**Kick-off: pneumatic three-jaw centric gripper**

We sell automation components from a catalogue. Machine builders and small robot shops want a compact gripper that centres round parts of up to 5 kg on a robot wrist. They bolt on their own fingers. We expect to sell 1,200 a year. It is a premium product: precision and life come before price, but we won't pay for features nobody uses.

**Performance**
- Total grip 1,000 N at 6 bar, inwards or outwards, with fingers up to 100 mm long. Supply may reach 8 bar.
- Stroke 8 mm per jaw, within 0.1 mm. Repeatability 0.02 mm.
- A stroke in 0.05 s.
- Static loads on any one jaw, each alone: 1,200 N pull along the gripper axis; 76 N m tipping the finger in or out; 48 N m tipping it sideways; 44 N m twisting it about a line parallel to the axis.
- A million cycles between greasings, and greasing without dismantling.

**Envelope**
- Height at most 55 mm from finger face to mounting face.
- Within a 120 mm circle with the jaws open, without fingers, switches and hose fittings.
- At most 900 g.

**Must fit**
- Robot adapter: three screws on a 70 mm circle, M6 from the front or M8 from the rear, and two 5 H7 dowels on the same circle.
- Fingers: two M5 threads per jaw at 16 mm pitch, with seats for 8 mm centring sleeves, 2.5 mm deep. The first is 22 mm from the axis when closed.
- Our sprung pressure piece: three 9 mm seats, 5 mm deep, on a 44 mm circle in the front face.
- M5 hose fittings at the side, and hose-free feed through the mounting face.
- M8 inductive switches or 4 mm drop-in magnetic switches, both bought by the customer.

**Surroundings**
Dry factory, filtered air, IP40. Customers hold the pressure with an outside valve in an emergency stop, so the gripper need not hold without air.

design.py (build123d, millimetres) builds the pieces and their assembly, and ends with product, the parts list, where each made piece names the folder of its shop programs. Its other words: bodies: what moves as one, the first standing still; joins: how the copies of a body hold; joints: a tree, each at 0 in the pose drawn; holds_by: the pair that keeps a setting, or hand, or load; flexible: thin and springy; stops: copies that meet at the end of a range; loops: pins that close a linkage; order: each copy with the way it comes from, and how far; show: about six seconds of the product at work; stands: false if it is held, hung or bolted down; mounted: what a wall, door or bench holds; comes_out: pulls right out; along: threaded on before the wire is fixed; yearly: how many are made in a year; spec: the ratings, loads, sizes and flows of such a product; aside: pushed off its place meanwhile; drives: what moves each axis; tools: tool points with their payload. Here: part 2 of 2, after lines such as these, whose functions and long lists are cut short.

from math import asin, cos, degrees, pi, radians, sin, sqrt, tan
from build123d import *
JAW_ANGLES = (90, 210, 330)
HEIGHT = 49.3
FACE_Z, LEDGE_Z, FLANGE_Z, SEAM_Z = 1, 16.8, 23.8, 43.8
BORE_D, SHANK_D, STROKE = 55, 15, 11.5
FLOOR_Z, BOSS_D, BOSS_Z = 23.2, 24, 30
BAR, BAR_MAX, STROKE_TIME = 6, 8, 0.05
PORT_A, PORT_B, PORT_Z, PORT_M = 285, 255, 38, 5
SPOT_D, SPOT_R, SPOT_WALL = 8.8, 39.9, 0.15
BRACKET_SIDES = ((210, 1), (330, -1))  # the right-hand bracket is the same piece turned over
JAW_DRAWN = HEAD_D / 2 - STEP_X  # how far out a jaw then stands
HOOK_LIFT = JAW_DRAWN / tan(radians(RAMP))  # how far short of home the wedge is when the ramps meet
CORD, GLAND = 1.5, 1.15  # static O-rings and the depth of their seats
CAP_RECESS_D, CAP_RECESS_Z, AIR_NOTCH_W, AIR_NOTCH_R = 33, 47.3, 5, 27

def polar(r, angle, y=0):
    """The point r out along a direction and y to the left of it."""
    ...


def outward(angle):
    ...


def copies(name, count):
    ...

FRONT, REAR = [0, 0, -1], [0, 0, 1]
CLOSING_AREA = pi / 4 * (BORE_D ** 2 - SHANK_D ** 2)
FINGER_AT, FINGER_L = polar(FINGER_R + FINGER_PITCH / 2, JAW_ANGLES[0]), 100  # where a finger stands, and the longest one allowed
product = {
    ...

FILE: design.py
    # Supply: filtered air, 6 bar (2 to 8), 53 cm3 swept in a double stroke, from a 5/2 valve outside. Port A feeds the cap side, port B the shank side.
    # There is nothing electric in it: switches, hoses and the check valve that holds the grip at an emergency stop are the user's.
    # The drive is rated for closing; opening, on the whole bore, it gives 8% more
    "drives": [{"joint": "piston", "by": ["Housing-1", "Piston-1"], "rated": round(CLOSING_AREA * BAR / 10), "peak": round(CLOSING_AREA * BAR_MAX / 10),
                "speed": STROKE / STROKE_TIME}],
    "tools": [{"on": "Base jaw-1", "at": [*FINGER_AT, 0], "payload_kg": 5}],  # the three fingers share the workpiece
    # Grease, for 5 to 90 C: an EP lithium grease with MoS2 (NLGI 2) on slots, jaws, ramps and their pockets, and on the cams' slopes, screw heads and threads;
    # a light NBR-safe grease (NLGI 1) on bore, shank, seals and guide ring. The purge port takes a nipple to regrease the jaw chamber every million cycles.
    "order": [
        {"put": ["Housing-1"]},
        {"put": ["Shank seal-1"], "from": REAR, "travel": 25},
        *[{"put": [f"Base jaw-{n}"], "from": outward(angle), "travel": 45} for n, angle in enumerate(JAW_ANGLES, 1)],
        # The wedge goes straight in, its shank piloting, and the jaws are pushed in against its tips. It meets the ramps HOOK_LIFT short of home, so seen from the
        # wedge the housing stands that far back, with the jaws JAW_DRAWN out. Pressing it home is the gripper's own closing move, and takes all to their places.
        {"put": ["Wedge hook-1"], "from": FRONT, "travel": 30, "aside": {
            **{copy: [0, 0, HOOK_LIFT] for copy in ("Housing-1", "Shank seal-1")},
            **{f"Base jaw-{n}": [*polar(JAW_DRAWN, angle), HOOK_LIFT] for n, angle in enumerate(JAW_ANGLES, 1)}}},
        {"put": ["Joint seal-1"], "from": REAR, "travel": 10},
        {"group": "piston", "steps": [
            {"put": ["Piston-1"]},
            {"put": ["Ring magnet-1"], "from": REAR, "travel": 10},
            {"put": ["Piston seal-1"], "from": FRONT, "travel": 10},
            {"put": ["Guide ring-1"], "from": REAR, "travel": 10}]},
        {"put": ["@piston"], "from": REAR, "travel": 15},
        {"put": ["Piston screw-1"], "from": REAR, "travel": 20},
        {"put": copies("Cap pin", 2), "from": REAR, "travel": 10},
        {"group": "cap", "steps": [
            {"put": ["Rear cap-1"]},
            {"put": ["Cap seal-1", *copies("Feed seal", 2)], "from": FRONT, "travel": 10},
            {"put": copies("Port plug", 2), "from": REAR, "travel": 10}]},
        {"put": ["@cap"], "from": REAR, "travel": 15},
        {"put": copies("Cap screw", 6), "from": REAR, "travel": 15},
        {"put": ["Centre cover-1"], "from": FRONT, "travel": 10},
        {"put": copies("Cover screw", 3), "from": FRONT, "travel": 12},
        {"put": ["Cover label-1", "Name plate-1"], "from": FRONT, "travel": 10},
        *[step for n, (angle, side) in enumerate(BRACKET_SIDES, 1) for step in (
            {"group": f"cam {n}", "steps": [
                {"put": [f"Switch cam-{n}"]},
                {"put": [f"Cam nut-{n}"], "from": outward(angle + 180), "travel": 8},
                {"put": [f"Cam screw-{n}"], "from": outward(angle), "travel": 10}]},
            {"put": [f"@cam {n}"], "from": outward(angle), "travel": 25},
            {"put": [f"Sensor bracket-{n}"], "from": outward(angle), "travel": 20},
            # The third screw is left snug: it is tightened when the user has put his switch in
            {"put": copies("Bracket screw", 6)[3 * n - 3:3 * n], "from": outward(angle), "travel": 20})],
    ],
    "show": [
        {"move": {"piston": STROKE}, "seconds": 1.5},
        {"move": {"piston": 0}, "seconds": 1.5},
        {"move": {"piston": STROKE}, "seconds": 1},
        {"move": {"piston": STROKE / 3}, "seconds": 0.7},
        {"move": {"piston": STROKE}, "seconds": 0.7},
        {"move": {"piston": 0}, "seconds": 0.8},
    ],
    "stands": False,
    "mounted": ["Rear cap-1", "Housing-1"],
    "spec": {
        "grams": 790,
        "size": [None, None, HEIGHT],
        "ip": 40,
        "mates": [["Housing-1", "M5"], ["Housing-1", "M8"], ["Rear cap-1", "PCD 70"], ["Base jaw-1", "M5"]],
        # The 1000 N are the sum over the three jaws
        "work": [{"drive": "piston", "by": "fluid", "out": "jaw 1", "travel": 8, "newtons": 1000, "rated": round(CLOSING_AREA * BAR / 10)}],
        "loads": [
            {"in": "Housing-1", "bar": BAR_MAX},
            {"on": "Base jaw-1", "newtons": 1200, "way": FRONT, "at": [*FINGER_AT, 0]},
            {"on": "Base jaw-1", "newtons": 760, "way": outward(JAW_ANGLES[0]), "at": [*FINGER_AT, -FINGER_L]},  # My 76 N m, as a force on the longest finger
            {"on": "Base jaw-1", "newtons": 480, "way": outward(JAW_ANGLES[0] + 90), "at": [*FINGER_AT, -FINGER_L]},  # Mx 48 N m, likewise
            {"on": "Base jaw-1", "newtons": 440, "way": outward(JAW_ANGLES[0] + 90), "at": [FINGER_AT[0], FINGER_AT[1] + FINGER_L, 0]},  # Mz 44 N m, likewise
        ],
        "flows": [
            {"of": "air", "bar": BAR, "in": [*polar(SPOT_R - 1, PORT_A), PORT_Z], "out": [*polar(AIR_NOTCH_R - 2, PORT_A), SEAM_Z + GLAND / 4], "bore": 2},
            {"of": "air", "bar": BAR, "in": [*polar(SPOT_R - 1, PORT_B), PORT_Z], "out": [*polar(BORE_D / 2 - 5, PORT_B), FLOOR_Z + 3], "bore": 2},
        ],
    },
}
